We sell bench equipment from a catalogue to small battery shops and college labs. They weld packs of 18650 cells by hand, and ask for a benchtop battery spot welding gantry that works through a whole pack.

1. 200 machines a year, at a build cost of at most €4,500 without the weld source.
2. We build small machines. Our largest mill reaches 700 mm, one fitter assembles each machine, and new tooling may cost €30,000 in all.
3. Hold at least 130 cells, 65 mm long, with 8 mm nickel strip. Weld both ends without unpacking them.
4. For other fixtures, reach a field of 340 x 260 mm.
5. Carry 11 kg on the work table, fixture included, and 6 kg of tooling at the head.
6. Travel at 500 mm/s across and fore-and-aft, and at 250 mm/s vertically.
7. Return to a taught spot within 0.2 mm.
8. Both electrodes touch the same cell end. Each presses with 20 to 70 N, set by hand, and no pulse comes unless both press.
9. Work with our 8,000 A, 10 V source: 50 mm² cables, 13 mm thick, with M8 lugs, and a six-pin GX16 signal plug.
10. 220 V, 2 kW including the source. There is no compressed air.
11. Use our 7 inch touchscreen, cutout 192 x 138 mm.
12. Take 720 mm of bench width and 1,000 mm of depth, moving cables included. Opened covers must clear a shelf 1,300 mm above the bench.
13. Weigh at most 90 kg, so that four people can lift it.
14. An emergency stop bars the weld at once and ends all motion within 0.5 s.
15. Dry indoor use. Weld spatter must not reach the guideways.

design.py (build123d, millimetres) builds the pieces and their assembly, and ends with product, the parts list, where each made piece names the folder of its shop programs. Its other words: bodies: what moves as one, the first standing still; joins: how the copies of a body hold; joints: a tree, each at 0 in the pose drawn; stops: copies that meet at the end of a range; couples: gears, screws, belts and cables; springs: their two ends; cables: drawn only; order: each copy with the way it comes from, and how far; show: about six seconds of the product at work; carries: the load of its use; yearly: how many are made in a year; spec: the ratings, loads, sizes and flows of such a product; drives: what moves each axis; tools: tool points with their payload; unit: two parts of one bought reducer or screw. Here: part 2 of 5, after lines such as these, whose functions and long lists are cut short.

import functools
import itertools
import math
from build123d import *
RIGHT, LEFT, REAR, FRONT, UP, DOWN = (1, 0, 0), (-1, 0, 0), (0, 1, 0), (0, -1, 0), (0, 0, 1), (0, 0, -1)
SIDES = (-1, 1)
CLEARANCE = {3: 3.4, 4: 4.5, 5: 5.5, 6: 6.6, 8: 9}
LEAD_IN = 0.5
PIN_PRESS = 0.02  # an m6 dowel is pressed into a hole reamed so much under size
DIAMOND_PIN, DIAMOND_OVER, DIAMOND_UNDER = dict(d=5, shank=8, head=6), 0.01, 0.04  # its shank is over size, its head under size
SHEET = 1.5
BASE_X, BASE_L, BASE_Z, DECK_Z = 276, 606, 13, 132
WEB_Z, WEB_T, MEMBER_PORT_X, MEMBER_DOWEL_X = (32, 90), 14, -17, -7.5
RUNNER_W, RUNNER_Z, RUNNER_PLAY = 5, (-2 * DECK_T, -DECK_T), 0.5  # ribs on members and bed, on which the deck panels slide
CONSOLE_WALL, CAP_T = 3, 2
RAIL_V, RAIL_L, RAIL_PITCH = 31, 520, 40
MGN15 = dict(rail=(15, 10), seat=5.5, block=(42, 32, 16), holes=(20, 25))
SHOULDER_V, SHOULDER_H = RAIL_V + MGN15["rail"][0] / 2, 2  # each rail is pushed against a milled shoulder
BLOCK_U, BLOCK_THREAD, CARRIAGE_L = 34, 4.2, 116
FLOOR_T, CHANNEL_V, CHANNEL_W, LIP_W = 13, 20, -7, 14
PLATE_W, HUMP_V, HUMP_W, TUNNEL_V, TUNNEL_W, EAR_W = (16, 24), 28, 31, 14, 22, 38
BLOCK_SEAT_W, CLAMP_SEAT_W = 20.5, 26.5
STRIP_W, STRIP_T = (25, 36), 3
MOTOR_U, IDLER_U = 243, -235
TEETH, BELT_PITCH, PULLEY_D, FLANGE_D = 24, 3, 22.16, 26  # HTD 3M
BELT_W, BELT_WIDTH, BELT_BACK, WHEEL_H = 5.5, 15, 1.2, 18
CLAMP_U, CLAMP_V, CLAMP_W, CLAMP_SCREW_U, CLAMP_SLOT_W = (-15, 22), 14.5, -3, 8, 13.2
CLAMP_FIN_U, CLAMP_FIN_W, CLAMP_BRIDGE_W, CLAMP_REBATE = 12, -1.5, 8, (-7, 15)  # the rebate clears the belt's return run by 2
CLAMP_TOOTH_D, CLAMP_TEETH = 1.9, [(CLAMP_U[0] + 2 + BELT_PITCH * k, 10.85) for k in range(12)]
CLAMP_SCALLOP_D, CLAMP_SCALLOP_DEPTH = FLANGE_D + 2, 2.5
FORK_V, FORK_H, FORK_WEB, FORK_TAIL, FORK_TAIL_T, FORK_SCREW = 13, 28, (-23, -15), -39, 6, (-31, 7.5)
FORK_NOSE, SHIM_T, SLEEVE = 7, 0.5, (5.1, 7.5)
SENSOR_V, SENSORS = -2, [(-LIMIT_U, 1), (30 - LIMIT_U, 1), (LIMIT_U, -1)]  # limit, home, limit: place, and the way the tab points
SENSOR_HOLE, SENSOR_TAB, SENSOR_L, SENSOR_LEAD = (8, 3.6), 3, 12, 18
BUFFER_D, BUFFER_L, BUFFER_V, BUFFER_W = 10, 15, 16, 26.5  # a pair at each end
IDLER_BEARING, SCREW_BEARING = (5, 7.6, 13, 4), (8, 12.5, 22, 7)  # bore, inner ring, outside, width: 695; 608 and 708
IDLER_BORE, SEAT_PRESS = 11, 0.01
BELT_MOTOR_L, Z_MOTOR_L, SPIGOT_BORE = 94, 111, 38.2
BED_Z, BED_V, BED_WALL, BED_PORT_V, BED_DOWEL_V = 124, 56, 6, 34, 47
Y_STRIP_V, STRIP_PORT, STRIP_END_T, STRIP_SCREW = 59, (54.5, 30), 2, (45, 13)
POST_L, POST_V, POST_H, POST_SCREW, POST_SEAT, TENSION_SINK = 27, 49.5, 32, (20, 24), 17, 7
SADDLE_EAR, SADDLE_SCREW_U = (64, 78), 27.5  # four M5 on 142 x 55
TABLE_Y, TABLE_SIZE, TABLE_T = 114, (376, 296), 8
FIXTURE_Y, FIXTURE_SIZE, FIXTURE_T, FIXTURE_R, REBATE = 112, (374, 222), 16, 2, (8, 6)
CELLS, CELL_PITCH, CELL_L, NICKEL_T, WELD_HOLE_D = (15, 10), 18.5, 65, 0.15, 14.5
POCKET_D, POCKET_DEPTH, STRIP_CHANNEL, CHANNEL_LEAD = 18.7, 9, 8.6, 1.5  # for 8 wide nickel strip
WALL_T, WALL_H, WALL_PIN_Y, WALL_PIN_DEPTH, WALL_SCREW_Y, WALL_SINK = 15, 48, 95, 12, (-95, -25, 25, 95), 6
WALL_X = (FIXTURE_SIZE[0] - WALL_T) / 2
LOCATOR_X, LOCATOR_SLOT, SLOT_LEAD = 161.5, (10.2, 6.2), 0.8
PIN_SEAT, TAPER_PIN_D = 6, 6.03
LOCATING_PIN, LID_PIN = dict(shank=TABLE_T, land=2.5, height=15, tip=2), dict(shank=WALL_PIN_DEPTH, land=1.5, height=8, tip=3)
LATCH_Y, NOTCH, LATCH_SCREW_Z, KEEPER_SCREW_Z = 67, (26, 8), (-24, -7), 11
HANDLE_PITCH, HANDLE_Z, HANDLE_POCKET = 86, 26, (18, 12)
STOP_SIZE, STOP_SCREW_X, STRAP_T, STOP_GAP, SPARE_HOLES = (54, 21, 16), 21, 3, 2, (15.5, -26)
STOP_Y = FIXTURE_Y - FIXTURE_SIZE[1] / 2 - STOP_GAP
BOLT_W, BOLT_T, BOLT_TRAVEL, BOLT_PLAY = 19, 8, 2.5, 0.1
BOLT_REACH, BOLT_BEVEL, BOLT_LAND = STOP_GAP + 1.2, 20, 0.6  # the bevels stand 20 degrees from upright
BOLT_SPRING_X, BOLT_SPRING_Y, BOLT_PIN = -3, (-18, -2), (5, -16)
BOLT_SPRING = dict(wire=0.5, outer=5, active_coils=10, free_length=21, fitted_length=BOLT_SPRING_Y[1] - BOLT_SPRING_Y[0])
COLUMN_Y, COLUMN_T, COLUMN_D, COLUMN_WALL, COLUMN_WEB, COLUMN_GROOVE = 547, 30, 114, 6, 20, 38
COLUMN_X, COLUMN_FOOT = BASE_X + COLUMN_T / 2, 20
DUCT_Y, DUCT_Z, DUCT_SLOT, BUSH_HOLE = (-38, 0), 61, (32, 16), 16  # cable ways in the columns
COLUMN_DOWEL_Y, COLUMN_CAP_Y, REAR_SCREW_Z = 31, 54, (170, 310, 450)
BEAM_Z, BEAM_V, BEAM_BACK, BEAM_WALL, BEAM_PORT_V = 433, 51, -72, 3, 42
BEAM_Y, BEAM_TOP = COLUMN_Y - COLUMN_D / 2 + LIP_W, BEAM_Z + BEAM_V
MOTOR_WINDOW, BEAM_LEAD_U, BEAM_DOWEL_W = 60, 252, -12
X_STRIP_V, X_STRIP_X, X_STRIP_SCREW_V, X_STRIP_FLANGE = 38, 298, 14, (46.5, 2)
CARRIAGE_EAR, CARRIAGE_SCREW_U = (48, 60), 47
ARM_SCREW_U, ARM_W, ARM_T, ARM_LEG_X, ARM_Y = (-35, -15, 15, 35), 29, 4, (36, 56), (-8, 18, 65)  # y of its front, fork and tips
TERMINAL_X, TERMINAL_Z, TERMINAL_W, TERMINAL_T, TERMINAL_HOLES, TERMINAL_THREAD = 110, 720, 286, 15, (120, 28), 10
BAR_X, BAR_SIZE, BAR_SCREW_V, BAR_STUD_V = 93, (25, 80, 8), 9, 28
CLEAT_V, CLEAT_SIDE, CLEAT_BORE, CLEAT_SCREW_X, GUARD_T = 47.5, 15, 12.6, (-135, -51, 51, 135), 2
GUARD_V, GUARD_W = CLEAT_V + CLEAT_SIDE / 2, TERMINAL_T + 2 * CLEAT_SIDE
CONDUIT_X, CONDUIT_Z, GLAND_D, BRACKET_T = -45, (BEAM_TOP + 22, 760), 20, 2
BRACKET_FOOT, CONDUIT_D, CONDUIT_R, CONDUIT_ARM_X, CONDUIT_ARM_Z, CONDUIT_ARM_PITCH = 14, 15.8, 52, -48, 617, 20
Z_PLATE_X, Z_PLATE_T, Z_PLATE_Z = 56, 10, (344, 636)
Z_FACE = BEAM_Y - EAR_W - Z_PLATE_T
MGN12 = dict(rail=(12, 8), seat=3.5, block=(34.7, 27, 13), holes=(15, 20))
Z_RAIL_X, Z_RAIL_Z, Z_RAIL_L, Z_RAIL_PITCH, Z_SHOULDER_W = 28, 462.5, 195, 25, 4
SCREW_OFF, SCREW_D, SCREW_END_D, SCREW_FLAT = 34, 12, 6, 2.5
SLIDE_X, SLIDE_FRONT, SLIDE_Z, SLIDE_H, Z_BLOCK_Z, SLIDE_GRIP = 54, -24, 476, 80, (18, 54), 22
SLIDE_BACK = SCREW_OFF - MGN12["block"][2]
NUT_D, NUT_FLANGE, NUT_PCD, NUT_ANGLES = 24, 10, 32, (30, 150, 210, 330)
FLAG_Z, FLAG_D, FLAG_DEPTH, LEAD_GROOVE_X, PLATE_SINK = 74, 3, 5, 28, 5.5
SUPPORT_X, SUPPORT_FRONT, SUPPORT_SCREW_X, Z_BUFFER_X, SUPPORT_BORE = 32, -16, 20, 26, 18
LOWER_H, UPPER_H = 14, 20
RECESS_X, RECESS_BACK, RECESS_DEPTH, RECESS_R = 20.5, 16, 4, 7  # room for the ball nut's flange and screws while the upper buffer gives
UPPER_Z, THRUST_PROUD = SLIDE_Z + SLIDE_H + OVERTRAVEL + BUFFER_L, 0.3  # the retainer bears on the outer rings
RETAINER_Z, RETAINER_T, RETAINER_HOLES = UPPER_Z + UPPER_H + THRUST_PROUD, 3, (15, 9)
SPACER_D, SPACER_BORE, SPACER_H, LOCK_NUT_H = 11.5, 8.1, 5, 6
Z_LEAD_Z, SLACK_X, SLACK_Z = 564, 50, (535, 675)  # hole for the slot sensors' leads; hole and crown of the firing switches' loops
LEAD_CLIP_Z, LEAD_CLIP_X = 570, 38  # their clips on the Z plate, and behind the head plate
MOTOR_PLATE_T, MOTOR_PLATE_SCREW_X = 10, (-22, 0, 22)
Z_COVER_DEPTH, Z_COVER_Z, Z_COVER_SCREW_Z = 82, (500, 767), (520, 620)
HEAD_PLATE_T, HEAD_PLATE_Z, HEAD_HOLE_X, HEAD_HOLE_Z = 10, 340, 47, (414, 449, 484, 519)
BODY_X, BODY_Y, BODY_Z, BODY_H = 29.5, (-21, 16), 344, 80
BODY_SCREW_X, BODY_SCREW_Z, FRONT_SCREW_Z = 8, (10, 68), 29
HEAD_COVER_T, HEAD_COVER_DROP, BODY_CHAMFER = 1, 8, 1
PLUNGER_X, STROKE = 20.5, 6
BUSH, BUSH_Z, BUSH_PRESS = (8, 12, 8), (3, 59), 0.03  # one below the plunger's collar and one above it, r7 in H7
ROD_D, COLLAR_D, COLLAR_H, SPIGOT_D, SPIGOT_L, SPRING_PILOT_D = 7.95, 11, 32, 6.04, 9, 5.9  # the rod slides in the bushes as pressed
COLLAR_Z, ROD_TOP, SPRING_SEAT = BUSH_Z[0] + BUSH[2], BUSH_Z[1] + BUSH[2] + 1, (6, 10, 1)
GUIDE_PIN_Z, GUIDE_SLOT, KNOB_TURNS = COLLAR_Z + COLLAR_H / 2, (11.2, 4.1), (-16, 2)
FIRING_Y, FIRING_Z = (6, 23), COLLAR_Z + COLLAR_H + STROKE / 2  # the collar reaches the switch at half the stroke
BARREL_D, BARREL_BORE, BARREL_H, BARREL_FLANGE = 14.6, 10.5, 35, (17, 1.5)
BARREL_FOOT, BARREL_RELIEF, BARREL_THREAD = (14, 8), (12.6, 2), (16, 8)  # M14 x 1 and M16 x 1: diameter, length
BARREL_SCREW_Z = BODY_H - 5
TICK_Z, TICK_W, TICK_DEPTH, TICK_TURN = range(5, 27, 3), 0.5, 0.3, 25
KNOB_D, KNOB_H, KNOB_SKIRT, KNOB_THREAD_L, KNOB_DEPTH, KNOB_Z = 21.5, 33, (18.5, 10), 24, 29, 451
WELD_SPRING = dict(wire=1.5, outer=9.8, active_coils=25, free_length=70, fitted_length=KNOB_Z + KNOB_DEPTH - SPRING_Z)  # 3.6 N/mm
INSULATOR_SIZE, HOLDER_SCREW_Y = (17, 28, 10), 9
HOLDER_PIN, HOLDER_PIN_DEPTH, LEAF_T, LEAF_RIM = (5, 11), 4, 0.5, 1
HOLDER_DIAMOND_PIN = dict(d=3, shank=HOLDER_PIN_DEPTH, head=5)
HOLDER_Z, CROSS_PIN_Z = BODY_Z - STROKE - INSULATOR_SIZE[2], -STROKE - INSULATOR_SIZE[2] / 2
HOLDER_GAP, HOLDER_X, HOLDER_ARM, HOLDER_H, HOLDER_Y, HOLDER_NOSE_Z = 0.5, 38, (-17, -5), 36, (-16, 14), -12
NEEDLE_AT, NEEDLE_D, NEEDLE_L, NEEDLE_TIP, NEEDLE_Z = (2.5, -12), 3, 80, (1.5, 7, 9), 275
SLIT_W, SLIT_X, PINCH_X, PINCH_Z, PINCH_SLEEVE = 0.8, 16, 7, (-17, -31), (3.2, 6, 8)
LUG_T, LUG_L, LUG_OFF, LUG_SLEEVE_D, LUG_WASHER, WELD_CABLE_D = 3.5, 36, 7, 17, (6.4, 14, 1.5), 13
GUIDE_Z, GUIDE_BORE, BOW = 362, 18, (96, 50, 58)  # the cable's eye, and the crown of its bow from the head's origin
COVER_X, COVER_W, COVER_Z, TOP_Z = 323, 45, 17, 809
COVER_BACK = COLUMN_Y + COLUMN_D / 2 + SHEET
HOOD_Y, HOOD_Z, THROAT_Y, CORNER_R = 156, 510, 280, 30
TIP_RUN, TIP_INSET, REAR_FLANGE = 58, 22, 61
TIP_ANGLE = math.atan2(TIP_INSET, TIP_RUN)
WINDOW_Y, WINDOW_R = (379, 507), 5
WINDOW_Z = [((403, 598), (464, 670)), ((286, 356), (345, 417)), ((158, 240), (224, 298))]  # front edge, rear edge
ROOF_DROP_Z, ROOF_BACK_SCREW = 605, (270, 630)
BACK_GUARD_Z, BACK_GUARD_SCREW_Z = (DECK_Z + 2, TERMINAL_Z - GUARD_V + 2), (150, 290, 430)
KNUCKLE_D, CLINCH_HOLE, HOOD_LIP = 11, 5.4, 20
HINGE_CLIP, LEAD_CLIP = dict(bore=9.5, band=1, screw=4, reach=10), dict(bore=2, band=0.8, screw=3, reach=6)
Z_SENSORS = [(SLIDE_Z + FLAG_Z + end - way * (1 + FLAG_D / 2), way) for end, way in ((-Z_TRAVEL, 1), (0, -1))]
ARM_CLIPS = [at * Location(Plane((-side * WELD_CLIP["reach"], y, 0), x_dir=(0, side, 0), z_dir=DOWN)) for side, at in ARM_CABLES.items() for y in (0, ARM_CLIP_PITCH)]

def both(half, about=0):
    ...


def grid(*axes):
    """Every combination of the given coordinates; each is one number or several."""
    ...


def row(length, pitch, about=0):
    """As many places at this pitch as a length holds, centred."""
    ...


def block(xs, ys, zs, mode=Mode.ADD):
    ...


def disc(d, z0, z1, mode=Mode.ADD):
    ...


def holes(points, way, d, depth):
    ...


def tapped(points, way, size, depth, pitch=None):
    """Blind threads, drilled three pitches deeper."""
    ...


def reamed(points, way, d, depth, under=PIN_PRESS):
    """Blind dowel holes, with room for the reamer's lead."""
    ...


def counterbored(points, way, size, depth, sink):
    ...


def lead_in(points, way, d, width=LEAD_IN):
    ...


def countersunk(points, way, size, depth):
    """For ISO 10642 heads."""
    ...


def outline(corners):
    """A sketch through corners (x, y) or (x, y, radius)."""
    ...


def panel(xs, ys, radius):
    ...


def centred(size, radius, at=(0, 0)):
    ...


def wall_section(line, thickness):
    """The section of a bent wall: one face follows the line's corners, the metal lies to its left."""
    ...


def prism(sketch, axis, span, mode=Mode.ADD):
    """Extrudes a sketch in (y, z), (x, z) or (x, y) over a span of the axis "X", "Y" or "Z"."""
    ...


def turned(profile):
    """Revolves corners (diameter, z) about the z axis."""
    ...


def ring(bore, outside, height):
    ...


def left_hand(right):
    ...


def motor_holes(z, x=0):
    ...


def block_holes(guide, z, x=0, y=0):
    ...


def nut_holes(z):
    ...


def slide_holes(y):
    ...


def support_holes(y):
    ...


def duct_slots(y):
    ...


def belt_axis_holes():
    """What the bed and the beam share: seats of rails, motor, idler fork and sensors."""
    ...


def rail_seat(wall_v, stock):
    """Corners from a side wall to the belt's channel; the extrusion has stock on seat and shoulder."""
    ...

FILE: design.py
def make_strip_post():
    """Stands in each end of the bed: carries strip and buffers, and anchors the belt's tension screw."""
    with BuildPart() as part:
        extrude(panel((0, POST_L), both(POST_V), 1), amount=POST_H)
        for side in SIDES:  # clear of the rails' shoulders
            block((0, POST_L), (side * (SHOULDER_V - 0.2), side * POST_V), (0, SHOULDER_H + 0.5), Mode.SUBTRACT)
        counterbored(grid(POST_SCREW[0], both(POST_SCREW[1]), POST_H), DOWN, 4, POST_H, POST_H - POST_SEAT)
        counterbored([(0, 0, BELT_W)], RIGHT, 4, POST_L, TENSION_SINK)
        tapped(grid(0, both(STRIP_SCREW[0]), STRIP_SCREW[1]), RIGHT, 3, 8)
        tapped(grid(POST_L, both(BUFFER_V), BUFFER_W), LEFT, 4, 8)
    return part.part


def y_strip_section():
    low, high = STRIP_W
    half = [(Y_STRIP_V, high, 2), (Y_STRIP_V, low, 0.5), (POST_V + 0.5, low, 0.5), (POST_V + 0.5, high - STRIP_T, 0.5)]
    return outline(half + [(-v, *rest) for v, *rest in half[::-1]])


def make_y_strip():
    with BuildPart() as part:
        prism(y_strip_section(), "X", both(BASE_L / 2))
        for side in SIDES:
            tapped(grid(side * BASE_L / 2, both(STRIP_PORT[0]), STRIP_PORT[1]), (-side, 0, 0), 3, 8)
    return part.part


def make_strip_end():
    with BuildPart() as part:
        prism(panel(both(Y_STRIP_V), (DECK_Z - BED_Z + RUNNER_PLAY, STRIP_W[1]), 2), "X", (-STRIP_END_T, 0))
        for v, w in (STRIP_PORT, STRIP_SCREW):
            holes(grid(0, both(v), w), LEFT, CLEARANCE[3], STRIP_END_T)
    return part.part


def rider(ear, screw_u):
    """A plate on four guide blocks, with a tunnel over pulley and idler, and ears that reach round the cover strip."""
    length, ears = both(CARRIAGE_L / 2), both(sum(ear) / 2)
    with BuildPart() as part:
        extrude(Plane.XY.offset(PLATE_W[0]) * panel(length, both(ear[1]), 2), amount=EAR_W - PLATE_W[0])
        block(length, both(ear[0]), (PLATE_W[1], EAR_W), Mode.SUBTRACT)
        block(length, both(HUMP_V), (PLATE_W[1], HUMP_W))
        block(length, both(TUNNEL_V), (PLATE_W[0], TUNNEL_W), Mode.SUBTRACT)
        screws = [at for u, v in grid(both(BLOCK_U), both(RAIL_V)) for at in block_holes(MGN15, HUMP_W, u, v)]
        counterbored(screws, DOWN, 3, HUMP_W, HUMP_W - BLOCK_SEAT_W)
        counterbored(grid(both(CLAMP_SCREW_U), 0, HUMP_W), DOWN, 4, HUMP_W, HUMP_W - CLAMP_SEAT_W)
        tapped(grid(both(screw_u), ears, EAR_W), DOWN, 5, 10)
        reamed(grid(0, ears, EAR_W), DOWN, 5, 8)
    return part.part


def make_saddle():
    return rider(SADDLE_EAR, SADDLE_SCREW_U)


def make_carriage():
    with BuildPart() as part:
        add(rider(CARRIAGE_EAR, CARRIAGE_SCREW_U))
        tapped(grid(ARM_SCREW_U, -CARRIAGE_EAR[1], ARM_W), REAR, 4, 7.5)
    return part.part


def make_belt_clamp():
    """Both ends of the belt lie in a slit whose flank has six teeth for each. The return run passes free
    in the rebate on the other side, and the fin goes through the slot sensors. A scallop in each end
    clears the flange of idler or pulley while the buffers give."""
    beyond = CLAMP_SCALLOP_D / 2 - CLAMP_SCALLOP_DEPTH
    with BuildPart() as part:
        block(CLAMP_U, both(TUNNEL_V - 0.1), (CLAMP_BRIDGE_W, TUNNEL_W))
        block(CLAMP_U, (-TUNNEL_V, CLAMP_REBATE[0]), (CLAMP_BRIDGE_W, CLAMP_REBATE[1]), Mode.SUBTRACT)
        block(CLAMP_U, (6, CLAMP_V), (CLAMP_W, PLATE_W[0] - 0.2))
        block(both(CLAMP_FIN_U), both(1, SENSOR_V), (CLAMP_FIN_W, CLAMP_BRIDGE_W))
        block(CLAMP_U, (PULLEY_D / 2, PULLEY_D / 2 + BELT_BACK), (CLAMP_W, CLAMP_SLOT_W), Mode.SUBTRACT)
        holes([(u, v, CLAMP_W) for u, v in CLAMP_TEETH], UP, CLAMP_TOOTH_D, CLAMP_SLOT_W - CLAMP_W)
        holes(grid((CLAMP_U[0] - beyond, CLAMP_U[1] + beyond), 0, CLAMP_W), UP, CLAMP_SCALLOP_D, TUNNEL_W - CLAMP_W)
        tapped(grid(both(CLAMP_SCREW_U), 0, TUNNEL_W), DOWN, 4, 9)
    return part.part


def fork_slots():
    with BuildSketch() as slots:
        with Locations(*grid(FORK_SCREW[0], both(FORK_SCREW[1]))):
            SlotCenterToCenter(4, CLEARANCE[4])
    return slots.sketch


def make_idler_fork():
    with BuildPart() as part:
        with BuildSketch(Plane.XY.offset(CHANNEL_W)):
            add(panel((FORK_TAIL, FORK_NOSE), both(FORK_V), 2))
            add(fork_slots(), mode=Mode.SUBTRACT)
            Circle((IDLER_BEARING[0] - PIN_PRESS) / 2, mode=Mode.SUBTRACT)
        extrude(amount=FORK_H)
        block((FORK_TAIL, FORK_WEB[0]), both(FORK_V), (CHANNEL_W + FORK_TAIL_T, FORK_H), Mode.SUBTRACT)
        block((FORK_WEB[1], FORK_NOSE), both(FORK_V), both(WHEEL_H / 2 + SHIM_T, BELT_W), Mode.SUBTRACT)
        holes([(FORK_WEB[0], 0, BELT_W)], RIGHT, 4, FORK_WEB[1] - FORK_WEB[0])
        lead_in([(0, 0, CHANNEL_W + FORK_H)], DOWN, IDLER_BEARING[0])
    return part.part


def make_idler_sleeve():
    """Keeps the two inner rings apart."""
    return ring(*SLEEVE, WHEEL_H - 2 * IDLER_BEARING[3])


# ---------------------------------------------------------------- table and fixture

def make_table():
    ears = both(sum(SADDLE_EAR) / 2)
    with BuildPart() as part:
        extrude(centred(TABLE_SIZE, 8), amount=-TABLE_T)
        countersunk(grid(ears, both(SADDLE_SCREW_U), 0), DOWN, 5, TABLE_T)
        holes(grid(ears, 0, 0), DOWN, 5, TABLE_T)
        holes(grid(both(LOCATOR_X), FIXTURE_Y - TABLE_Y, 0), DOWN, PIN_SEAT, TABLE_T)
        holes(grid(both(STOP_SCREW_X), STOP_Y - STOP_SIZE[1] / 2 - TABLE_Y, 0), DOWN, 3, TABLE_T)
        holes(grid(both(SPARE_HOLES[0]), SPARE_HOLES[1] - TABLE_Y, 0), DOWN, 3, TABLE_T)  # for the stop of a wider fixture
    return part.part


def taper_pin_profile(shank, land, height, tip):
    """From the tip down, as (diameter, z). Only the short land locates, so what is lifted off askew can't wedge."""
    return [(tip, height), (TAPER_PIN_D, land), (TAPER_PIN_D, 2 * LEAD_IN - shank), (TAPER_PIN_D - LEAD_IN, -shank)]


def taper_pin(sizes):
    with BuildPart() as part:
        turned([(0, sizes["height"]), *taper_pin_profile(**sizes), (0, -sizes["shank"])])
    return part.part


def make_locating_pin():
    return taper_pin(LOCATING_PIN)


def make_lid_pin():
    return taper_pin(LID_PIN)


def diamond_pin_profile(d, shank, head):
    """From the tip down, as (diameter, z)."""
    across, seat = d - DIAMOND_UNDER, d + DIAMOND_OVER
    return [(d - 2 * LEAD_IN, head), (across, head - 2 * LEAD_IN), (across, 0), (seat, -LEAD_IN), (seat, 2 * LEAD_IN - shank), (seat - LEAD_IN, -shank)]


def diamond(d):
    """The corners of the four flats that leave two lands, a fifth of d wide, on a head's y axis."""
    return [(0, 0.7 * d), (d / 3, 0), (0, -0.7 * d), (-d / 3, 0)]


def diamond_pin(d, shank, head):
    """A round shank to press in, and a relieved head, whose hole may lie 0.09 off along x."""
    with BuildPart() as part:
        turned([(0, head), *diamond_pin_profile(d, shank, head), (0, -shank)])
        with BuildSketch():
            Circle(d)
            add(outline(diamond(d)), mode=Mode.SUBTRACT)
        extrude(amount=head, mode=Mode.SUBTRACT)
    return part.part


def make_diamond_pin():
    return diamond_pin(**DIAMOND_PIN)


def make_holder_diamond_pin():
    return diamond_pin(**HOLDER_DIAMOND_PIN)


def spring_window():
    return panel(both(3, BOLT_SPRING_X), BOLT_SPRING_Y, 1.1)


def make_stop_block():
    width, depth, height = STOP_SIZE
    with BuildPart() as part:
        extrude(panel(both(width / 2), (-depth, 0), 0.5), amount=height)
        prism(spring_window(), "Z", (height - 2.7, height), Mode.SUBTRACT)
        holes(grid(both(STOP_SCREW_X), -depth / 2, 0), UP, CLEARANCE[3], height)
        reamed([(*BOLT_PIN, height)], DOWN, 3, 7)
    return part.part


def make_stop_strap():
    width, depth, _ = STOP_SIZE
    half = [(width / 2, 0), (width / 2, STRAP_T), (16, STRAP_T, 3.1), (11, BOLT_T + 2.5, 2)]
    with BuildPart() as part:
        prism(outline(half + [(-x, *rest) for x, *rest in half[::-1]]), "Y", (-depth, 0))
        block(both(BOLT_W / 2 + BOLT_PLAY), (-depth, 0), (0, BOLT_T + BOLT_PLAY), Mode.SUBTRACT)
        countersunk(grid(both(STOP_SCREW_X), -depth / 2, STRAP_T), DOWN, 3, STRAP_T)
    return part.part


def make_stop_bolt():
    """The fixture's floor pushes it back by one bevel when it is set down, and by the other when it is lifted: 6 N, with a dry guide."""
    root = BOLT_REACH - (BOLT_T - BOLT_LAND) / 2 * math.tan(math.radians(BOLT_BEVEL))
    with BuildPart() as part:
        prism(outline([(root, 0), *grid(BOLT_REACH, both(BOLT_LAND / 2, BOLT_T / 2)), (root, BOLT_T), *grid(-STOP_SIZE[1], (BOLT_T, 0))]), "X", both(BOLT_W / 2))
        extrude(spring_window(), amount=2.7, mode=Mode.SUBTRACT)
        with BuildSketch(), Locations((BOLT_PIN[0], BOLT_PIN[1] + BOLT_TRAVEL / 2)):
            SlotOverall(BOLT_TRAVEL + 3, 3.4, rotation=90)
        extrude(amount=3.5, mode=Mode.SUBTRACT)
    return part.part


def coil(spring):
    return ring(spring["outer"] - 2 * spring["wire"], spring["outer"], spring["fitted_length"])


def make_bolt_spring():
    return coil(BOLT_SPRING)


def cell_lines():
    return [[CELL_PITCH * (k - (count - 1) / 2) for k in range(count)] for count in CELLS]


def locator_slots():
    length, width = LOCATOR_SLOT
    with BuildSketch() as slots, Locations(*grid(both(LOCATOR_X + (length - width) / 2), 0)):
        SlotOverall(length, width)
    return slots.sketch


def fixture_blank():
    """Floor and lid alike, so that the fixture can be turned over. The outer face lies on z = 0."""
    length, width = FIXTURE_SIZE
    with BuildPart() as part:
        with BuildSketch():
            RectangleRounded(length, width, FIXTURE_R)
            add(locator_slots(), mode=Mode.SUBTRACT)
        extrude(amount=FIXTURE_T)
        chamfer([edge for mouth in part.faces().sort_by(Axis.Z)[0].inner_wires() for edge in mouth.edges()], SLOT_LEAD)
        with Locations(*grid(0, both(width / 2), 0)):
            Box(length, 2 * REBATE[0], 2 * REBATE[1], mode=Mode.SUBTRACT)
    return part.part


@functools.cache
def cell_nest():
    """A pocket for each 18650 cell; the channels for the nickel strips leave a star-shaped post between every four."""
    xs, ys = cell_lines()
    with BuildSketch() as post:
        Rectangle(CELL_PITCH - STRIP_CHANNEL, CELL_PITCH - STRIP_CHANNEL)
        with GridLocations(CELL_PITCH, CELL_PITCH, 2, 2):
            Circle(POCKET_D / 2, mode=Mode.SUBTRACT)
    with BuildSketch() as field:
        Rectangle(2 * xs[-1] + STRIP_CHANNEL, 2 * ys[-1] + STRIP_CHANNEL)
        with Locations(*grid(xs, both(ys[-1])), *grid(both(xs[-1]), ys[1:-1])):
            Circle(POCKET_D / 2)
    posts = [Pos(x + CELL_PITCH / 2, y + CELL_PITCH / 2) * post.wire() for x, y in grid(xs[:-1], ys[:-1])]
    return Plane.XY.offset(FIXTURE_T) * Face(field.wire(), posts)


def cell_pockets():
    """The channels' edges are chamfered, so that they gather a strip that lies up to 1.8 aside."""
    xs, ys = cell_lines()
    for axis, lines, span in (("X", ys, both(xs[-1])), ("Y", xs, both(ys[-1]))):
        with BuildSketch(mode=Mode.PRIVATE) as vees, Locations(*grid(lines, FIXTURE_T + 1)):
            RegularPolygon(STRIP_CHANNEL / 2 + CHANNEL_LEAD + 1, 4)
        prism(vees.sketch, axis, span, Mode.SUBTRACT)
    extrude(cell_nest(), amount=POCKET_DEPTH, dir=DOWN, mode=Mode.SUBTRACT)
    holes(grid(xs, ys, 0), UP, WELD_HOLE_D, FIXTURE_T - POCKET_DEPTH + 1)


def make_fixture_floor():
    with BuildPart() as part:
        add(fixture_blank())
        counterbored(grid(both(WALL_X), WALL_SCREW_Y, 0), UP, 5, FIXTURE_T, WALL_SINK)
        cell_pockets()
    return part.part


def make_fixture_lid():
    with BuildPart() as part:
        add(fixture_blank())
        with BuildSketch(), Locations(*grid(both(FIXTURE_SIZE[0] / 2), both(LATCH_Y))):
            RectangleRounded(2 * NOTCH[1], NOTCH[0], 3.5)
        extrude(amount=FIXTURE_T, mode=Mode.SUBTRACT)
        holes(grid(both(WALL_X), both(WALL_PIN_Y), 0), UP, LOCATOR_SLOT[1], FIXTURE_T)
        for side in SIDES:
            tapped(grid(side * (FIXTURE_SIZE[0] / 2 - NOTCH[1]), both(LATCH_Y), FIXTURE_T - KEEPER_SCREW_Z), (-side, 0, 0), 3, 8)
        cell_pockets()
    return part.part


def make_fixture_wall():
    with BuildPart() as part:
        extrude(centred((WALL_T, FIXTURE_SIZE[1]), FIXTURE_R), amount=WALL_H)
        with Locations(*grid(WALL_T / 2, both(LATCH_Y), WALL_H / 2)):
            Box(2 * NOTCH[1], NOTCH[0], WALL_H, mode=Mode.SUBTRACT)
        tapped(grid(0, WALL_SCREW_Y, 0), UP, 5, 17)
        reamed(grid(0, both(WALL_PIN_Y), WALL_H), DOWN, PIN_SEAT, WALL_PIN_DEPTH, under=0)
        holes(grid(-WALL_T / 2, both(HANDLE_PITCH / 2), HANDLE_Z), RIGHT, CLEARANCE[5], WALL_T)
        holes(grid(-WALL_T / 2, both(LATCH_Y), [WALL_H + z for z in LATCH_SCREW_Z]), RIGHT, 3, WALL_T)
    return part.part


# ---------------------------------------------------------------- bridge

def column_section():
    inside, end = both(COLUMN_T / 2 - COLUMN_WALL), COLUMN_D / 2 - COLUMN_WALL
    near, far = both(COLUMN_WALL, COLUMN_WEB)
    with BuildSketch() as section:
        RectangleRounded(COLUMN_T, COLUMN_D, 1.5)
        for void in ((-end, -far), both(near), (far, end)):
            add(panel(inside, void, 0.5), mode=Mode.SUBTRACT)
        with Locations(*grid(both(COLUMN_T / 2), both(COLUMN_GROOVE))):
            Rectangle(2, 2, mode=Mode.SUBTRACT)
    return section.sketch


@functools.cache
def make_right_column():
    """It goes on from the side, over a dowel and a diamond pin in the member and another such pair in the beam."""
    inner, outer = both(COLUMN_T / 2)
    foot_dowels, beam_dowels = grid(inner, COLUMN_DOWEL_Y, WEB_Z), grid(inner, BEAM_Y - BEAM_DOWEL_W - COLUMN_Y, both(BEAM_PORT_V, BEAM_Z))
    with BuildPart() as part:
        prism(column_section(), "Z", (COLUMN_FOOT, BEAM_TOP))
        prism(duct_slots(0), "X", (inner, 0), Mode.SUBTRACT)
        holes(grid(outer, both(COLUMN_WEB), WEB_Z), LEFT, CLEARANCE[8], COLUMN_T)
        holes(grid(outer, both(COLUMN_WEB), both(BEAM_PORT_V, BEAM_Z)), LEFT, CLEARANCE[6], COLUMN_T)
        holes(foot_dowels[:1], RIGHT, 5, COLUMN_T)
        holes(foot_dowels[1:] + beam_dowels, RIGHT, 5, COLUMN_WALL)
        lead_in(foot_dowels + beam_dowels, RIGHT, 5)
        holes(grid(0, -COLUMN_D / 2, both(X_STRIP_SCREW_V, BEAM_Z)), REAR, 4, COLUMN_WALL)
        holes(grid(0, COLUMN_D / 2, REAR_SCREW_Z + BACK_GUARD_SCREW_Z), FRONT, 4, COLUMN_WALL)
        tapped(grid(0, both(COLUMN_CAP_Y), BEAM_TOP), DOWN, 3, 8)
    return part.part


def make_left_column():
    """It also anchors the X belt's tension screw."""
    with BuildPart() as part:
        add(left_hand(make_right_column()))
        holes([(COLUMN_T / 2, BEAM_Y - BELT_W - COLUMN_Y, BEAM_Z)], LEFT, CLEARANCE[4], COLUMN_T)
    return part.part


def make_column_cap():
    with BuildPart() as part:
        extrude(centred((COLUMN_T, COLUMN_D), 1.5), amount=CAP_T)
        holes(grid(0, DUCT_Y, 0), UP, BUSH_HOLE, CAP_T)
        holes(grid(0, both(COLUMN_CAP_Y), 0), UP, CLEARANCE[3], CAP_T)
    return part.part


def beam_section(stock=0):
    inside = BEAM_V - BEAM_WALL
    half = [(BEAM_V, BEAM_BACK, 2), (BEAM_V, LIP_W, 1), (inside, LIP_W, 1), *rail_seat(inside, stock)]
    with BuildSketch() as section:
        add(outline(half + [(-v, *rest) for v, *rest in half[::-1]]))
        add(panel(both(BEAM_PORT_V - 7), (BEAM_BACK + BEAM_WALL, -FLOOR_T), 2), mode=Mode.SUBTRACT)
        add(panel(both(inside), both(COLUMN_WEB - 7, BEAM_Y - COLUMN_Y), 2), mode=Mode.SUBTRACT)
    return section.sketch


def motor_window():
    return centred((MOTOR_WINDOW, MOTOR_WINDOW), 4.5, (MOTOR_U, 0))


def make_beam():
    middle = BEAM_Y - COLUMN_Y
    with BuildPart() as part:
        prism(beam_section(), "X", both(BASE_X))
        belt_axis_holes()
        prism(motor_window(), "Z", (BEAM_BACK, BEAM_BACK + BEAM_WALL), Mode.SUBTRACT)
        for side in SIDES:
            tapped(grid(side * BASE_X, both(BEAM_PORT_V), both(COLUMN_WEB, middle)), (-side, 0, 0), 6, 17)
            holes(grid(side * BASE_X, both(BEAM_PORT_V), BEAM_DOWEL_W), (-side, 0, 0), 5 - PIN_PRESS, 12)
        holes([(BEAM_LEAD_U, BEAM_V, middle)], FRONT, BUSH_HOLE, BEAM_WALL)
        tapped(grid(CONDUIT_X - BRACKET_FOOT, BEAM_V, both(COLUMN_WEB, middle)), FRONT, 4, 10)
    return part.part


def x_strip_section():
    """Its flanges leave the carriage two slots that are too narrow for a finger."""
    (low, high), (flange_v, flange_t) = STRIP_W, X_STRIP_FLANGE
    half = [(X_STRIP_V, low), (X_STRIP_V, high - 6, 4), (X_STRIP_V - 6, high, 4)]
    with BuildSketch() as section:
        add(wall_section(half + [(-v, *rest) for v, *rest in half[::-1]], STRIP_T))
        for side in SIDES:
            add(panel((side * (X_STRIP_V - 1), side * flange_v), (low, low + flange_t), 0.5))
    return section.sketch


def make_x_strip():
    with BuildPart() as part:
        prism(x_strip_section(), "X", both(X_STRIP_X))
        holes(grid(both(COLUMN_X), both(X_STRIP_SCREW_V), STRIP_W[1]), DOWN, CLEARANCE[4], STRIP_T)
        holes(grid(IDLER_U + FORK_SCREW[0], both(FORK_SCREW[1]), STRIP_W[1]), DOWN, CLEARANCE[4], STRIP_T)  # for a key to the fork's screws
    return part.part


def make_strip_spacer():
    """Holds the X strip off the column, and carries two buffers."""
    with BuildPart() as part:
        prism(panel((0, X_STRIP_X - BASE_X), both(HUMP_V), 1), "Z", (LIP_W, STRIP_W[1] - STRIP_T))
        holes(grid(COLUMN_T / 2, both(X_STRIP_SCREW_V), LIP_W), UP, CLEARANCE[4], STRIP_W[1])
        tapped(grid(0, both(BUFFER_V), BUFFER_W), RIGHT, 4, 8)
    return part.part


def make_terminal_plate():
    """Insulates both weld bars from the roof's rear wall, and is the back of their box."""
    with BuildPart() as part:
        block(both(TERMINAL_W / 2), both(GUARD_V), (0, TERMINAL_T))
        tapped(grid(*map(both, TERMINAL_HOLES), 0), UP, 4, TERMINAL_THREAD)
        holes(grid(CLEAT_SCREW_X, both(CLEAT_V), 0), UP, 4, TERMINAL_T)
        tapped([at for x in both(BAR_X) for at in grid(both(BAR_SCREW_V, x), 0, TERMINAL_T)], DOWN, 4, TERMINAL_THREAD)
    return part.part


def cleat_bores():
    with BuildSketch() as bores, Locations(*grid(both(BAR_X, -BAR_STUD_V), 0)):
        Circle(CLEAT_BORE / 2)
    return bores.sketch


def make_cable_cleat():
    """Two halves squeeze two 13 mm cables by 0.4: the head's below the bars, and the source's above them, away from the table."""
    with BuildPart() as part:
        block(both(TERMINAL_W / 2), both(CLEAT_SIDE / 2), (0, CLEAT_SIDE))
        prism(cleat_bores(), "Y", both(CLEAT_SIDE / 2), Mode.SUBTRACT)
        countersunk(grid(CLEAT_SCREW_X, 0, CLEAT_SIDE), DOWN, 4, CLEAT_SIDE)
        holes(grid(both(BAR_X), 0, 0), UP, 4, CLEAT_SIDE)
    return part.part


def make_terminal_guard():
    """With the cleats it shuts in both poles, so that no tool can bridge them."""
    x, face, radius = TERMINAL_W / 2 + 2 * GUARD_T, GUARD_W + GUARD_T, 2 * GUARD_T
    with BuildPart() as part:
        prism(wall_section([(x, GUARD_T), (x, face, radius), (-x, face, radius), (-x, GUARD_T)], GUARD_T), "Y", both(GUARD_V))
        holes(grid(both(BAR_X), both(CLEAT_V), GUARD_W), UP, CLEARANCE[4], GUARD_T)
    return part.part


def make_terminal_bar():
    """The head's cable is bolted to one end, the weld source's M8 lug to the other."""
    width, length, thickness = BAR_SIZE
    with BuildPart() as part:
        block(both(width / 2), both(length / 2), (0, thickness))
        holes(grid(0, both(BAR_SCREW_V), 0), UP, CLEARANCE[4], thickness)
        holes([(0, -BAR_STUD_V, 0)], UP, 6, thickness)
        holes([(0, BAR_STUD_V, 0)], UP, 8, thickness)
    return part.part


def make_conduit_bracket():
    """The fixed end of the Z harness's rolling loop."""
    rise = CONDUIT_Z[0] - BEAM_TOP
    with BuildPart() as part:
        prism(wall_section([(-22, 0), (0, 0, 2 * BRACKET_T), (0, rise + 17)], BRACKET_T), "Y", both(28))
        holes([(0, 0, rise)], LEFT, GLAND_D + 0.4, BRACKET_T)
        holes(grid(-BRACKET_FOOT, both(COLUMN_WEB), 0), UP, CLEARANCE[4], BRACKET_T)
    return part.part


def make_conduit_arm():
    """The loop's moving end, on the back of the Z plate."""
    reach, rise, half = COLUMN_Y - Z_FACE - Z_PLATE_T, CONDUIT_Z[1] - CONDUIT_ARM_Z, 17
    web = [(half, -half), (2.5 * half, -half, 5), (reach + half, rise - half, 5), (reach + half, rise + half, 5), (reach - 1.2 * half, rise + half, 5), (half, half)]
    with BuildPart() as part:
        prism(wall_section([(-BRACKET_T, half), (-BRACKET_T, 0, 2 * BRACKET_T), (22, 0)], BRACKET_T), "Z", both(half))
        prism(outline(web), "X", (-BRACKET_T, 0))
        holes([(0, reach, rise)], LEFT, GLAND_D + 0.4, BRACKET_T)
        holes(grid(BRACKET_FOOT, 0, both(CONDUIT_ARM_PITCH / 2)), REAR, CLEARANCE[4], BRACKET_T)
    return part.part


def make_cable_arm():
    """Under the carriage: both weld cables are clamped along its legs, so that the X travel can't pull on the plungers.
    The clips toe in, which keeps the cables off the columns and covers at both ends of the travel."""
    (inner, outer), (front, fork, back) = ARM_LEG_X, ARM_Y
    half = [(outer, front, 3), (outer, back, 3), (inner, back, 3), (inner, fork, 10)]
    with BuildPart() as part:
        prism(outline(half + [(-x, *rest) for x, *rest in half[::-1]]), "Z", (-ARM_T, 0))
        holes(grid(ARM_SCREW_U, 0, 0), DOWN, CLEARANCE[4], ARM_T)
        holes([at.position for at in ARM_CLIPS], UP, 4, ARM_T)
    return part.part


# ---------------------------------------------------------------- Z axis

def make_z_plate():
    ears = both(sum(CARRIAGE_EAR) / 2, BEAM_Z)
    with BuildPart() as part:
        prism(panel(both(Z_PLATE_X), Z_PLATE_Z, 2), "Y", (0, Z_PLATE_T))
        for x in both(Z_RAIL_X - (MGN12["rail"][0] + Z_SHOULDER_W) / 2):  # the rails' shoulders
            block(both(Z_SHOULDER_W / 2, x), (-SHOULDER_H, 0), both(Z_RAIL_L / 2, Z_RAIL_Z))
        holes(grid(both(Z_RAIL_X), 0, row(Z_RAIL_L, Z_RAIL_PITCH, Z_RAIL_Z)), REAR, 3, Z_PLATE_T)
        counterbored(grid(both(CARRIAGE_SCREW_U), 0, ears), REAR, 5, Z_PLATE_T, PLATE_SINK)
        holes(grid(0, 0, ears), REAR, 5, Z_PLATE_T)
        counterbored(support_holes(Z_PLATE_T), FRONT, 5, Z_PLATE_T, PLATE_SINK)
        holes(grid(both(SENSOR_HOLE[1]), 0, [z + way * SENSOR_HOLE[0] for z, way in Z_SENSORS]), REAR, 3, Z_PLATE_T)
        holes(grid(CONDUIT_ARM_X + BRACKET_FOOT, 0, both(CONDUIT_ARM_PITCH / 2, CONDUIT_ARM_Z)), REAR, 4, Z_PLATE_T)
        holes([(0, 0, Z_LEAD_Z)], REAR, 13, Z_PLATE_T)
        holes(grid(both(SLACK_X), 0, SLACK_Z[0]), REAR, CLEARANCE[5], Z_PLATE_T)
        holes(grid(both(SLACK_X - LEAD_CLIP["reach"]), 0, LEAD_CLIP_Z), REAR, 3, Z_PLATE_T)
        tapped(grid(MOTOR_PLATE_SCREW_X, Z_PLATE_T / 2, Z_PLATE_Z[1]), DOWN, 4, 12)
        for side in SIDES:
            tapped(grid(side * Z_PLATE_X, Z_PLATE_T / 2, Z_COVER_SCREW_Z), (-side, 0, 0), 3, 8)
    return part.part

def screw_support(height, seat_depth, buffer_z, buffer_way):
    seat = SCREW_BEARING[2] - SEAT_PRESS
    with BuildPart() as part:
        extrude(panel(both(SUPPORT_X), (SUPPORT_FRONT, SCREW_OFF), 2), amount=height)
        holes([(0, 0, height)], DOWN, SUPPORT_BORE, height)
        holes([(0, 0, height)], DOWN, seat, seat_depth)
        lead_in([(0, 0, height)], DOWN, seat)
        tapped(grid(both(SUPPORT_SCREW_X), SCREW_OFF, height / 2), FRONT, 5, 13)
        tapped([(Z_BUFFER_X, 0, buffer_z)], buffer_way, 4, 8)
    return part.part


def make_lower_support():
    return screw_support(LOWER_H, SCREW_BEARING[3], LOWER_H, DOWN)


def make_upper_support():
    with BuildPart() as part:
        add(screw_support(UPPER_H, 2 * SCREW_BEARING[3] - THRUST_PROUD, 0, UP))
        prism(panel(both(RECESS_X), (SUPPORT_FRONT - RECESS_R, RECESS_BACK), RECESS_R), "Z", (0, RECESS_DEPTH), Mode.SUBTRACT)
        tapped(grid(*map(both, RETAINER_HOLES), UPPER_H), DOWN, 3, 8)
    return part.part


def make_bearing_retainer():
    with BuildPart() as part:
        with BuildSketch():
            RectangleRounded(40, 30, 3)
            Circle(SUPPORT_BORE / 2, mode=Mode.SUBTRACT)
        extrude(amount=RETAINER_T)
        holes(grid(*map(both, RETAINER_HOLES), 0), UP, CLEARANCE[3], RETAINER_T)
    return part.part


def make_bearing_spacer():
    return ring(SPACER_BORE, SPACER_D, SPACER_H)


def make_motor_plate():
    with BuildPart() as part:
        extrude(panel(both(SUPPORT_X), (-30, SCREW_OFF + Z_PLATE_T), 2), amount=MOTOR_PLATE_T)
        holes([(0, 0, 0)], UP, SPIGOT_BORE, MOTOR_PLATE_T)
        lead_in([(0, 0, MOTOR_PLATE_T)], DOWN, SPIGOT_BORE)
        holes(motor_holes(0), UP, 4, MOTOR_PLATE_T)
        holes(grid(MOTOR_PLATE_SCREW_X, SCREW_OFF + Z_PLATE_T / 2, 0), UP, CLEARANCE[4], MOTOR_PLATE_T)
    return part.part


def make_z_slide():
    depth = SLIDE_BACK - SLIDE_FRONT
    with BuildPart() as part:
        block(both(SLIDE_X), (SLIDE_FRONT, SLIDE_BACK), (0, SLIDE_H))
        for x in both(LEAD_GROOVE_X):  # ways for the firing switches' leads
            block(both(3.5, x), (SLIDE_FRONT, SLIDE_FRONT + 7), (0, SLIDE_H), Mode.SUBTRACT)
        holes([(0, 0, 0)], UP, NUT_D + 0.2, SLIDE_H)
        lead_in([(0, 0, SLIDE_H)], DOWN, NUT_D + 0.2)
        tapped(nut_holes(SLIDE_H), DOWN, 4, 8)
        counterbored(slide_holes(SLIDE_FRONT), REAR, 3, depth, depth - SLIDE_GRIP)
        tapped(grid(both(HEAD_HOLE_X), SLIDE_FRONT, [z - SLIDE_Z for z in HEAD_HOLE_Z[2:]]), REAR, 5, 13)
        reamed([(0, SLIDE_BACK, FLAG_Z)], FRONT, FLAG_D, FLAG_DEPTH)
    return part.part


def make_z_cover():
    x, height, radius = Z_PLATE_X + SHEET, Z_COVER_Z[1] - Z_COVER_Z[0], 2 * SHEET
    with BuildPart() as part:
        extrude(wall_section([(-x, 0), (-x, -Z_COVER_DEPTH, radius), (x, -Z_COVER_DEPTH, radius), (x, 0)], SHEET), amount=height - 4)
        prism(wall_section([(0, height), (-Z_COVER_DEPTH, height, radius), (-Z_COVER_DEPTH, height - 4)], SHEET), "X", both(x - 4))
        holes(grid(-x, -Z_PLATE_T / 2, [z - Z_COVER_Z[0] for z in Z_COVER_SCREW_Z]), RIGHT, CLEARANCE[3], 2 * x)
    return part.part


# ---------------------------------------------------------------- weld head

def make_head_plate():
    """Its four rows of holes set the head higher for taller packs. z = 0 is the head body's underside."""
    with BuildPart() as part:
        prism(panel(both(SLIDE_X), (HEAD_PLATE_Z - BODY_Z, HEAD_HOLE_Z[-1] + 12 - BODY_Z), 3), "Y", (0, HEAD_PLATE_T))
        counterbored(grid(both(HEAD_HOLE_X), 0, [z - BODY_Z for z in HEAD_HOLE_Z]), REAR, 5, HEAD_PLATE_T, PLATE_SINK)
        counterbored(grid(both(BODY_SCREW_X), HEAD_PLATE_T, BODY_SCREW_Z), FRONT, 4, HEAD_PLATE_T, PLATE_SINK)
        counterbored(grid(both(HOLDER_X + LUG_OFF), HEAD_PLATE_T, GUIDE_Z - BODY_Z), FRONT, 3, HEAD_PLATE_T, PLATE_SINK)
        holes(grid(both(PLUNGER_X), 0, FIRING_Z), REAR, 12, HEAD_PLATE_T)
        tapped(grid(both(LEAD_CLIP_X), HEAD_PLATE_T, FIRING_Z - LEAD_CLIP["reach"]), FRONT, 3, 5.5)
    return part.part


def guide_slots():
    with BuildSketch() as slots:
        with Locations(*grid(both(PLUNGER_X), GUIDE_PIN_Z + STROKE / 2)):
            SlotOverall(*GUIDE_SLOT, rotation=90)
    return slots.sketch


def make_head_body():
    front, back = BODY_Y
    bores = grid(both(PLUNGER_X), 0, BODY_H)
    with BuildPart() as part:
        block(both(BODY_X), BODY_Y, (0, BODY_H))
        chamfer(part.edges().filter_by(Axis.Z).group_by(Axis.Y)[0], BODY_CHAMFER)
        holes(bores, DOWN, BUSH[0] + 1, BODY_H)
        reamed(bores, DOWN, BUSH[1], BODY_H - BUSH_Z[0], under=0)
        tapped(bores, DOWN, BARREL_FOOT[0], BARREL_FOOT[1] + 2, pitch=1)
        prism(guide_slots(), "Y", (front, 0), Mode.SUBTRACT)
        prism(panel(both(7), (-10, 22), 4.5), "Y", (front, NEEDLE_AT[1] + 4), Mode.SUBTRACT)  # room for the needles' tails
        holes(grid(both(PLUNGER_X), back, FIRING_Z), FRONT, 5, back)
        tapped(grid(both(BODY_SCREW_X), back, BODY_SCREW_Z), FRONT, 4, 10)
        tapped([(0, front, FRONT_SCREW_Z)], REAR, 4, 9)
        for side in SIDES:  # a set screw keeps each barrel's scale to the front
            holes([(side * PLUNGER_X, 0, BARREL_SCREW_Z)], (side, 0, 0), 3, BODY_X)
    return part.part


def make_head_cover():
    x, front = BODY_X + 0.2 + HEAD_COVER_T, BODY_Y[0] - HEAD_COVER_T
    line = [(-x, front + 12), (-x, front, 2 * HEAD_COVER_T), (x, front, 2 * HEAD_COVER_T), (x, front + 12)]
    with BuildPart() as part:
        prism(wall_section(line, HEAD_COVER_T), "Z", (-HEAD_COVER_DROP, BODY_H))
        holes([(0, front, FRONT_SCREW_Z)], REAR, CLEARANCE[4], HEAD_COVER_T)
    return part.part


def plunger_profile(stock=0):
    """From the lower end to the upper, as (diameter, z), with this stock for grinding on both journals."""
    foot, collar, top, rod = -STROKE - SPIGOT_L, COLLAR_Z + COLLAR_H, ROD_TOP + SPIGOT_L, ROD_D + 2 * stock
    return [(SPIGOT_D - 2 * LEAD_IN, foot), (SPIGOT_D, foot + LEAD_IN), (SPIGOT_D, -STROKE), (ROD_D - 0.6, -STROKE), (rod, 0.3 + stock - STROKE), (rod, COLLAR_Z),
            (COLLAR_D, COLLAR_Z), (COLLAR_D, collar), (rod, collar), (rod, ROD_TOP - 0.3 - stock), (ROD_D - 0.6, ROD_TOP),
            (SPRING_PILOT_D, ROD_TOP), (SPRING_PILOT_D, top - LEAD_IN), (SPRING_PILOT_D - 2 * LEAD_IN, top)]


def make_plunger():
    profile = plunger_profile()
    with BuildPart() as part:
        turned([(0, profile[0][1]), *profile, (0, profile[-1][1])])
        holes([(0, -COLLAR_D / 2, GUIDE_PIN_Z)], REAR, 4 - PIN_PRESS, COLLAR_D)
        holes([(-COLLAR_D / 2, 0, CROSS_PIN_Z)], RIGHT, 2, COLLAR_D)
    return part.part


def make_weld_spring():
    return coil(WELD_SPRING)


def make_spring_barrel():
    (foot, foot_l), (relief, relief_l), (flange, flange_h), (thread, thread_l) = BARREL_FOOT, BARREL_RELIEF, BARREL_FLANGE, BARREL_THREAD
    with BuildPart() as part:
        turned([(BARREL_BORE, -foot_l), (foot - 2 * LEAD_IN, -foot_l), (foot, LEAD_IN - foot_l), (foot, -relief_l), (relief, -relief_l), (relief, 0),
                (flange, 0), (flange, flange_h), (BARREL_D, flange_h), (BARREL_D, BARREL_H - thread_l), (thread, BARREL_H - thread_l),
                (thread, BARREL_H - LEAD_IN), (thread - 2 * LEAD_IN, BARREL_H), (BARREL_BORE, BARREL_H)])
        for z in TICK_Z:  # the force scale, read at the knob's skirt
            block(both(BARREL_D / 2), (-BARREL_D, TICK_DEPTH - BARREL_D / 2), (z, z + TICK_W), Mode.SUBTRACT)
    return part.part


def make_force_knob():
    """One turn adds 3.6 N to its spring: 14 to 79 N when the weld fires, and at most 88 N at the needle with the bushes' drag."""
    # The grip is knurled on the lathe and drawn plain
    (skirt, skirt_h), thread = KNOB_SKIRT, BARREL_THREAD[0]
    with BuildPart() as part:
        turned([(0, 0), (skirt, 0), (skirt, skirt_h), (KNOB_D - 2 * LEAD_IN, skirt_h), (KNOB_D, skirt_h + LEAD_IN),
                (KNOB_D, KNOB_H - LEAD_IN), (KNOB_D - 2 * LEAD_IN, KNOB_H), (0, KNOB_H)])
        disc(thread, 0, KNOB_THREAD_L, Mode.SUBTRACT)
        disc(thread - 1, 0, KNOB_DEPTH, Mode.SUBTRACT)
    return part.part


def make_insulator():
    width, _, height = INSULATOR_SIZE
    with BuildPart() as part:
        extrude(centred(INSULATOR_SIZE, 1), amount=height)
        holes([(0, 0, 0)], UP, 6, height)
        lead_in([(0, 0, height)], DOWN, 6, 0.3)
        holes(grid(0, both(HOLDER_SCREW_Y), 0), UP, 4, height)
        holes(grid(HOLDER_PIN[0], both(HOLDER_PIN[1]), 0), UP, 3, height)
        holes([(-width / 2, 0, height / 2)], RIGHT, 2, width)
    return part.part


@functools.cache
def make_right_holder():
    """Two screws draw its slit shut on the 3 mm needle; the cable's lug is bolted to its outer end. A dowel and a diamond pin set it on its insulator."""
    under, over = HOLDER_ARM
    pad = both(INSULATOR_SIZE[0] / 2, PLUNGER_X)
    slit = both(SLIT_W / 2, NEEDLE_AT[1])
    with BuildPart() as part:
        prism(outline([(HOLDER_GAP, -HOLDER_H), (9, -HOLDER_H), (13, -27), (14, under, 3.1), (HOLDER_X, under), (HOLDER_X, over), (pad[1], over, 3.1),
                       (pad[1], 0), (pad[0], 0), (pad[0], over, 3.1), (5, HOLDER_NOSE_Z, 3.1), (HOLDER_GAP, HOLDER_NOSE_Z)]), "Y", HOLDER_Y)
        holes([(*NEEDLE_AT, -HOLDER_H)], UP, NEEDLE_D, HOLDER_H)
        block((0, SLIT_X), slit, (-HOLDER_H, 0), Mode.SUBTRACT)
        holes(grid(PINCH_X, slit[0], PINCH_Z), FRONT, CLEARANCE[3], slit[0] - HOLDER_Y[0])
        tapped(grid(PINCH_X, slit[1], PINCH_Z), REAR, 3, 9)
        holes(grid(PLUNGER_X, both(HOLDER_SCREW_Y), 0), DOWN, CLEARANCE[4], -under)
        reamed(grid(PLUNGER_X + HOLDER_PIN[0], both(HOLDER_PIN[1]), 0), DOWN, 3, HOLDER_PIN_DEPTH)
        tapped([(HOLDER_X, 0, (under + over) / 2)], LEFT, 6, 10)
    return part.part


def make_left_holder():
    return left_hand(make_right_holder())


def make_insulating_leaf():
    """Bonded to the left holder: it parts the two poles and keeps spatter from bridging them."""
    with BuildPart() as part:
        prism(panel((HOLDER_Y[0] - LEAF_RIM, HOLDER_Y[1] + LEAF_RIM), (-HOLDER_H - LEAF_RIM, HOLDER_NOSE_Z + LEAF_RIM), 1), "X", (0, LEAF_T))
    return part.part


def make_needle():
    """The usual stepped tab needle. Its tip warms by 80 K in a weld of 4,000 A for 3 ms; the source's full 8,000 A is for pulses up to 2 ms."""
    tip, straight, taper = NEEDLE_TIP
    with BuildPart() as part:
        turned([(0, 0), (tip, 0), (tip, straight), (NEEDLE_D, taper), (NEEDLE_D, NEEDLE_L), (0, NEEDLE_L)])
    return part.part


# ---------------------------------------------------------------- enclosure: x = 0 is a side cover's outer face

# The cut edges of skins, bands, roof and hood that a hand meets are broken by 0.3 before coating; they are drawn square
ARMS = [(0, (COVER_Z, DECK_Z)), (HOOD_Y, (HOOD_Z, TOP_Z))]  # the nose and the heights of the lower and the upper arm
BAND_LINE = [(COVER_BACK - 2 * SHEET, TOP_Z), (HOOD_Y, TOP_Z, CORNER_R), (HOOD_Y, HOOD_Z, CORNER_R), (THROAT_Y, HOOD_Z, CORNER_R),
             (THROAT_Y, DECK_Z, CORNER_R), (0, DECK_Z, 2 * SHEET), (0, COVER_Z)]
TIP_CREASE = TIP_RUN + SHEET * math.tan(TIP_ANGLE / 2)


def inside_tip(behind_nose):
    """x of the skin's inner face, so far behind an arm's nose."""
    return -SHEET - max(TIP_CREASE - behind_nose, 0) * math.tan(TIP_ANGLE)


@functools.cache
def make_right_skin():
    """The C-shaped face of a side cover: both arms are creased inward, the rear edge is folded behind the column."""
    low, high = (nose + TIP_RUN + 4 for nose, _ in ARMS)
    back, radius = COVER_BACK - 4, 2 * SHEET
    with BuildPart() as part:
        with BuildSketch(Plane.YZ):
            add(outline([(low, COVER_Z), (back, COVER_Z), (back, TOP_Z), (high, TOP_Z), (high, HOOD_Z),
                         (THROAT_Y, HOOD_Z, CORNER_R), (THROAT_Y, DECK_Z, CORNER_R), (low, DECK_Z)]))
            for front, rear in WINDOW_Z:
                add(outline(grid(WINDOW_Y[0], front, WINDOW_R) + grid(WINDOW_Y[1], rear[::-1], WINDOW_R)), mode=Mode.SUBTRACT)
        extrude(amount=-SHEET)
        for (nose, heights), root in zip(ARMS, (low, high)):
            prism(wall_section([(-TIP_INSET, nose), (0, nose + TIP_RUN, radius), (0, root)], SHEET), "Z", heights)
        corners = part.edges().filter_by(lambda e: abs(e.length - SHEET) < 0.01 and abs(e.center().Y - HOOD_Y) < 1)
        fillet(corners, CORNER_R + 1)
        fillet(part.edges().sort_by_distance((-TIP_INSET - SHEET / 2, 0.2, DECK_Z))[0], radius)
        prism(wall_section([(0, back), (0, COVER_BACK, radius), (-REAR_FLANGE, COVER_BACK)], SHEET), "Z", (COVER_Z, TOP_Z))
        for notch in ((COVER_Z, DECK_Z + 1), both(MOTOR_WINDOW / 2 + 2, BEAM_Z), (TOP_Z - 4, TOP_Z)):  # round base, X motor and roof
            block((-REAR_FLANGE, -COVER_W), (back, COVER_BACK), notch, Mode.SUBTRACT)
        holes(grid(COLUMN_X - COVER_X, COVER_BACK, REAR_SCREW_Z + BACK_GUARD_SCREW_Z), FRONT, CLEARANCE[4], SHEET)
        holes([(ROOF_BACK_SCREW[0] - COVER_X, COVER_BACK, ROOF_BACK_SCREW[1])], FRONT, CLINCH_HOLE, SHEET)
    return part.part


def make_left_skin():
    return left_hand(make_right_skin())
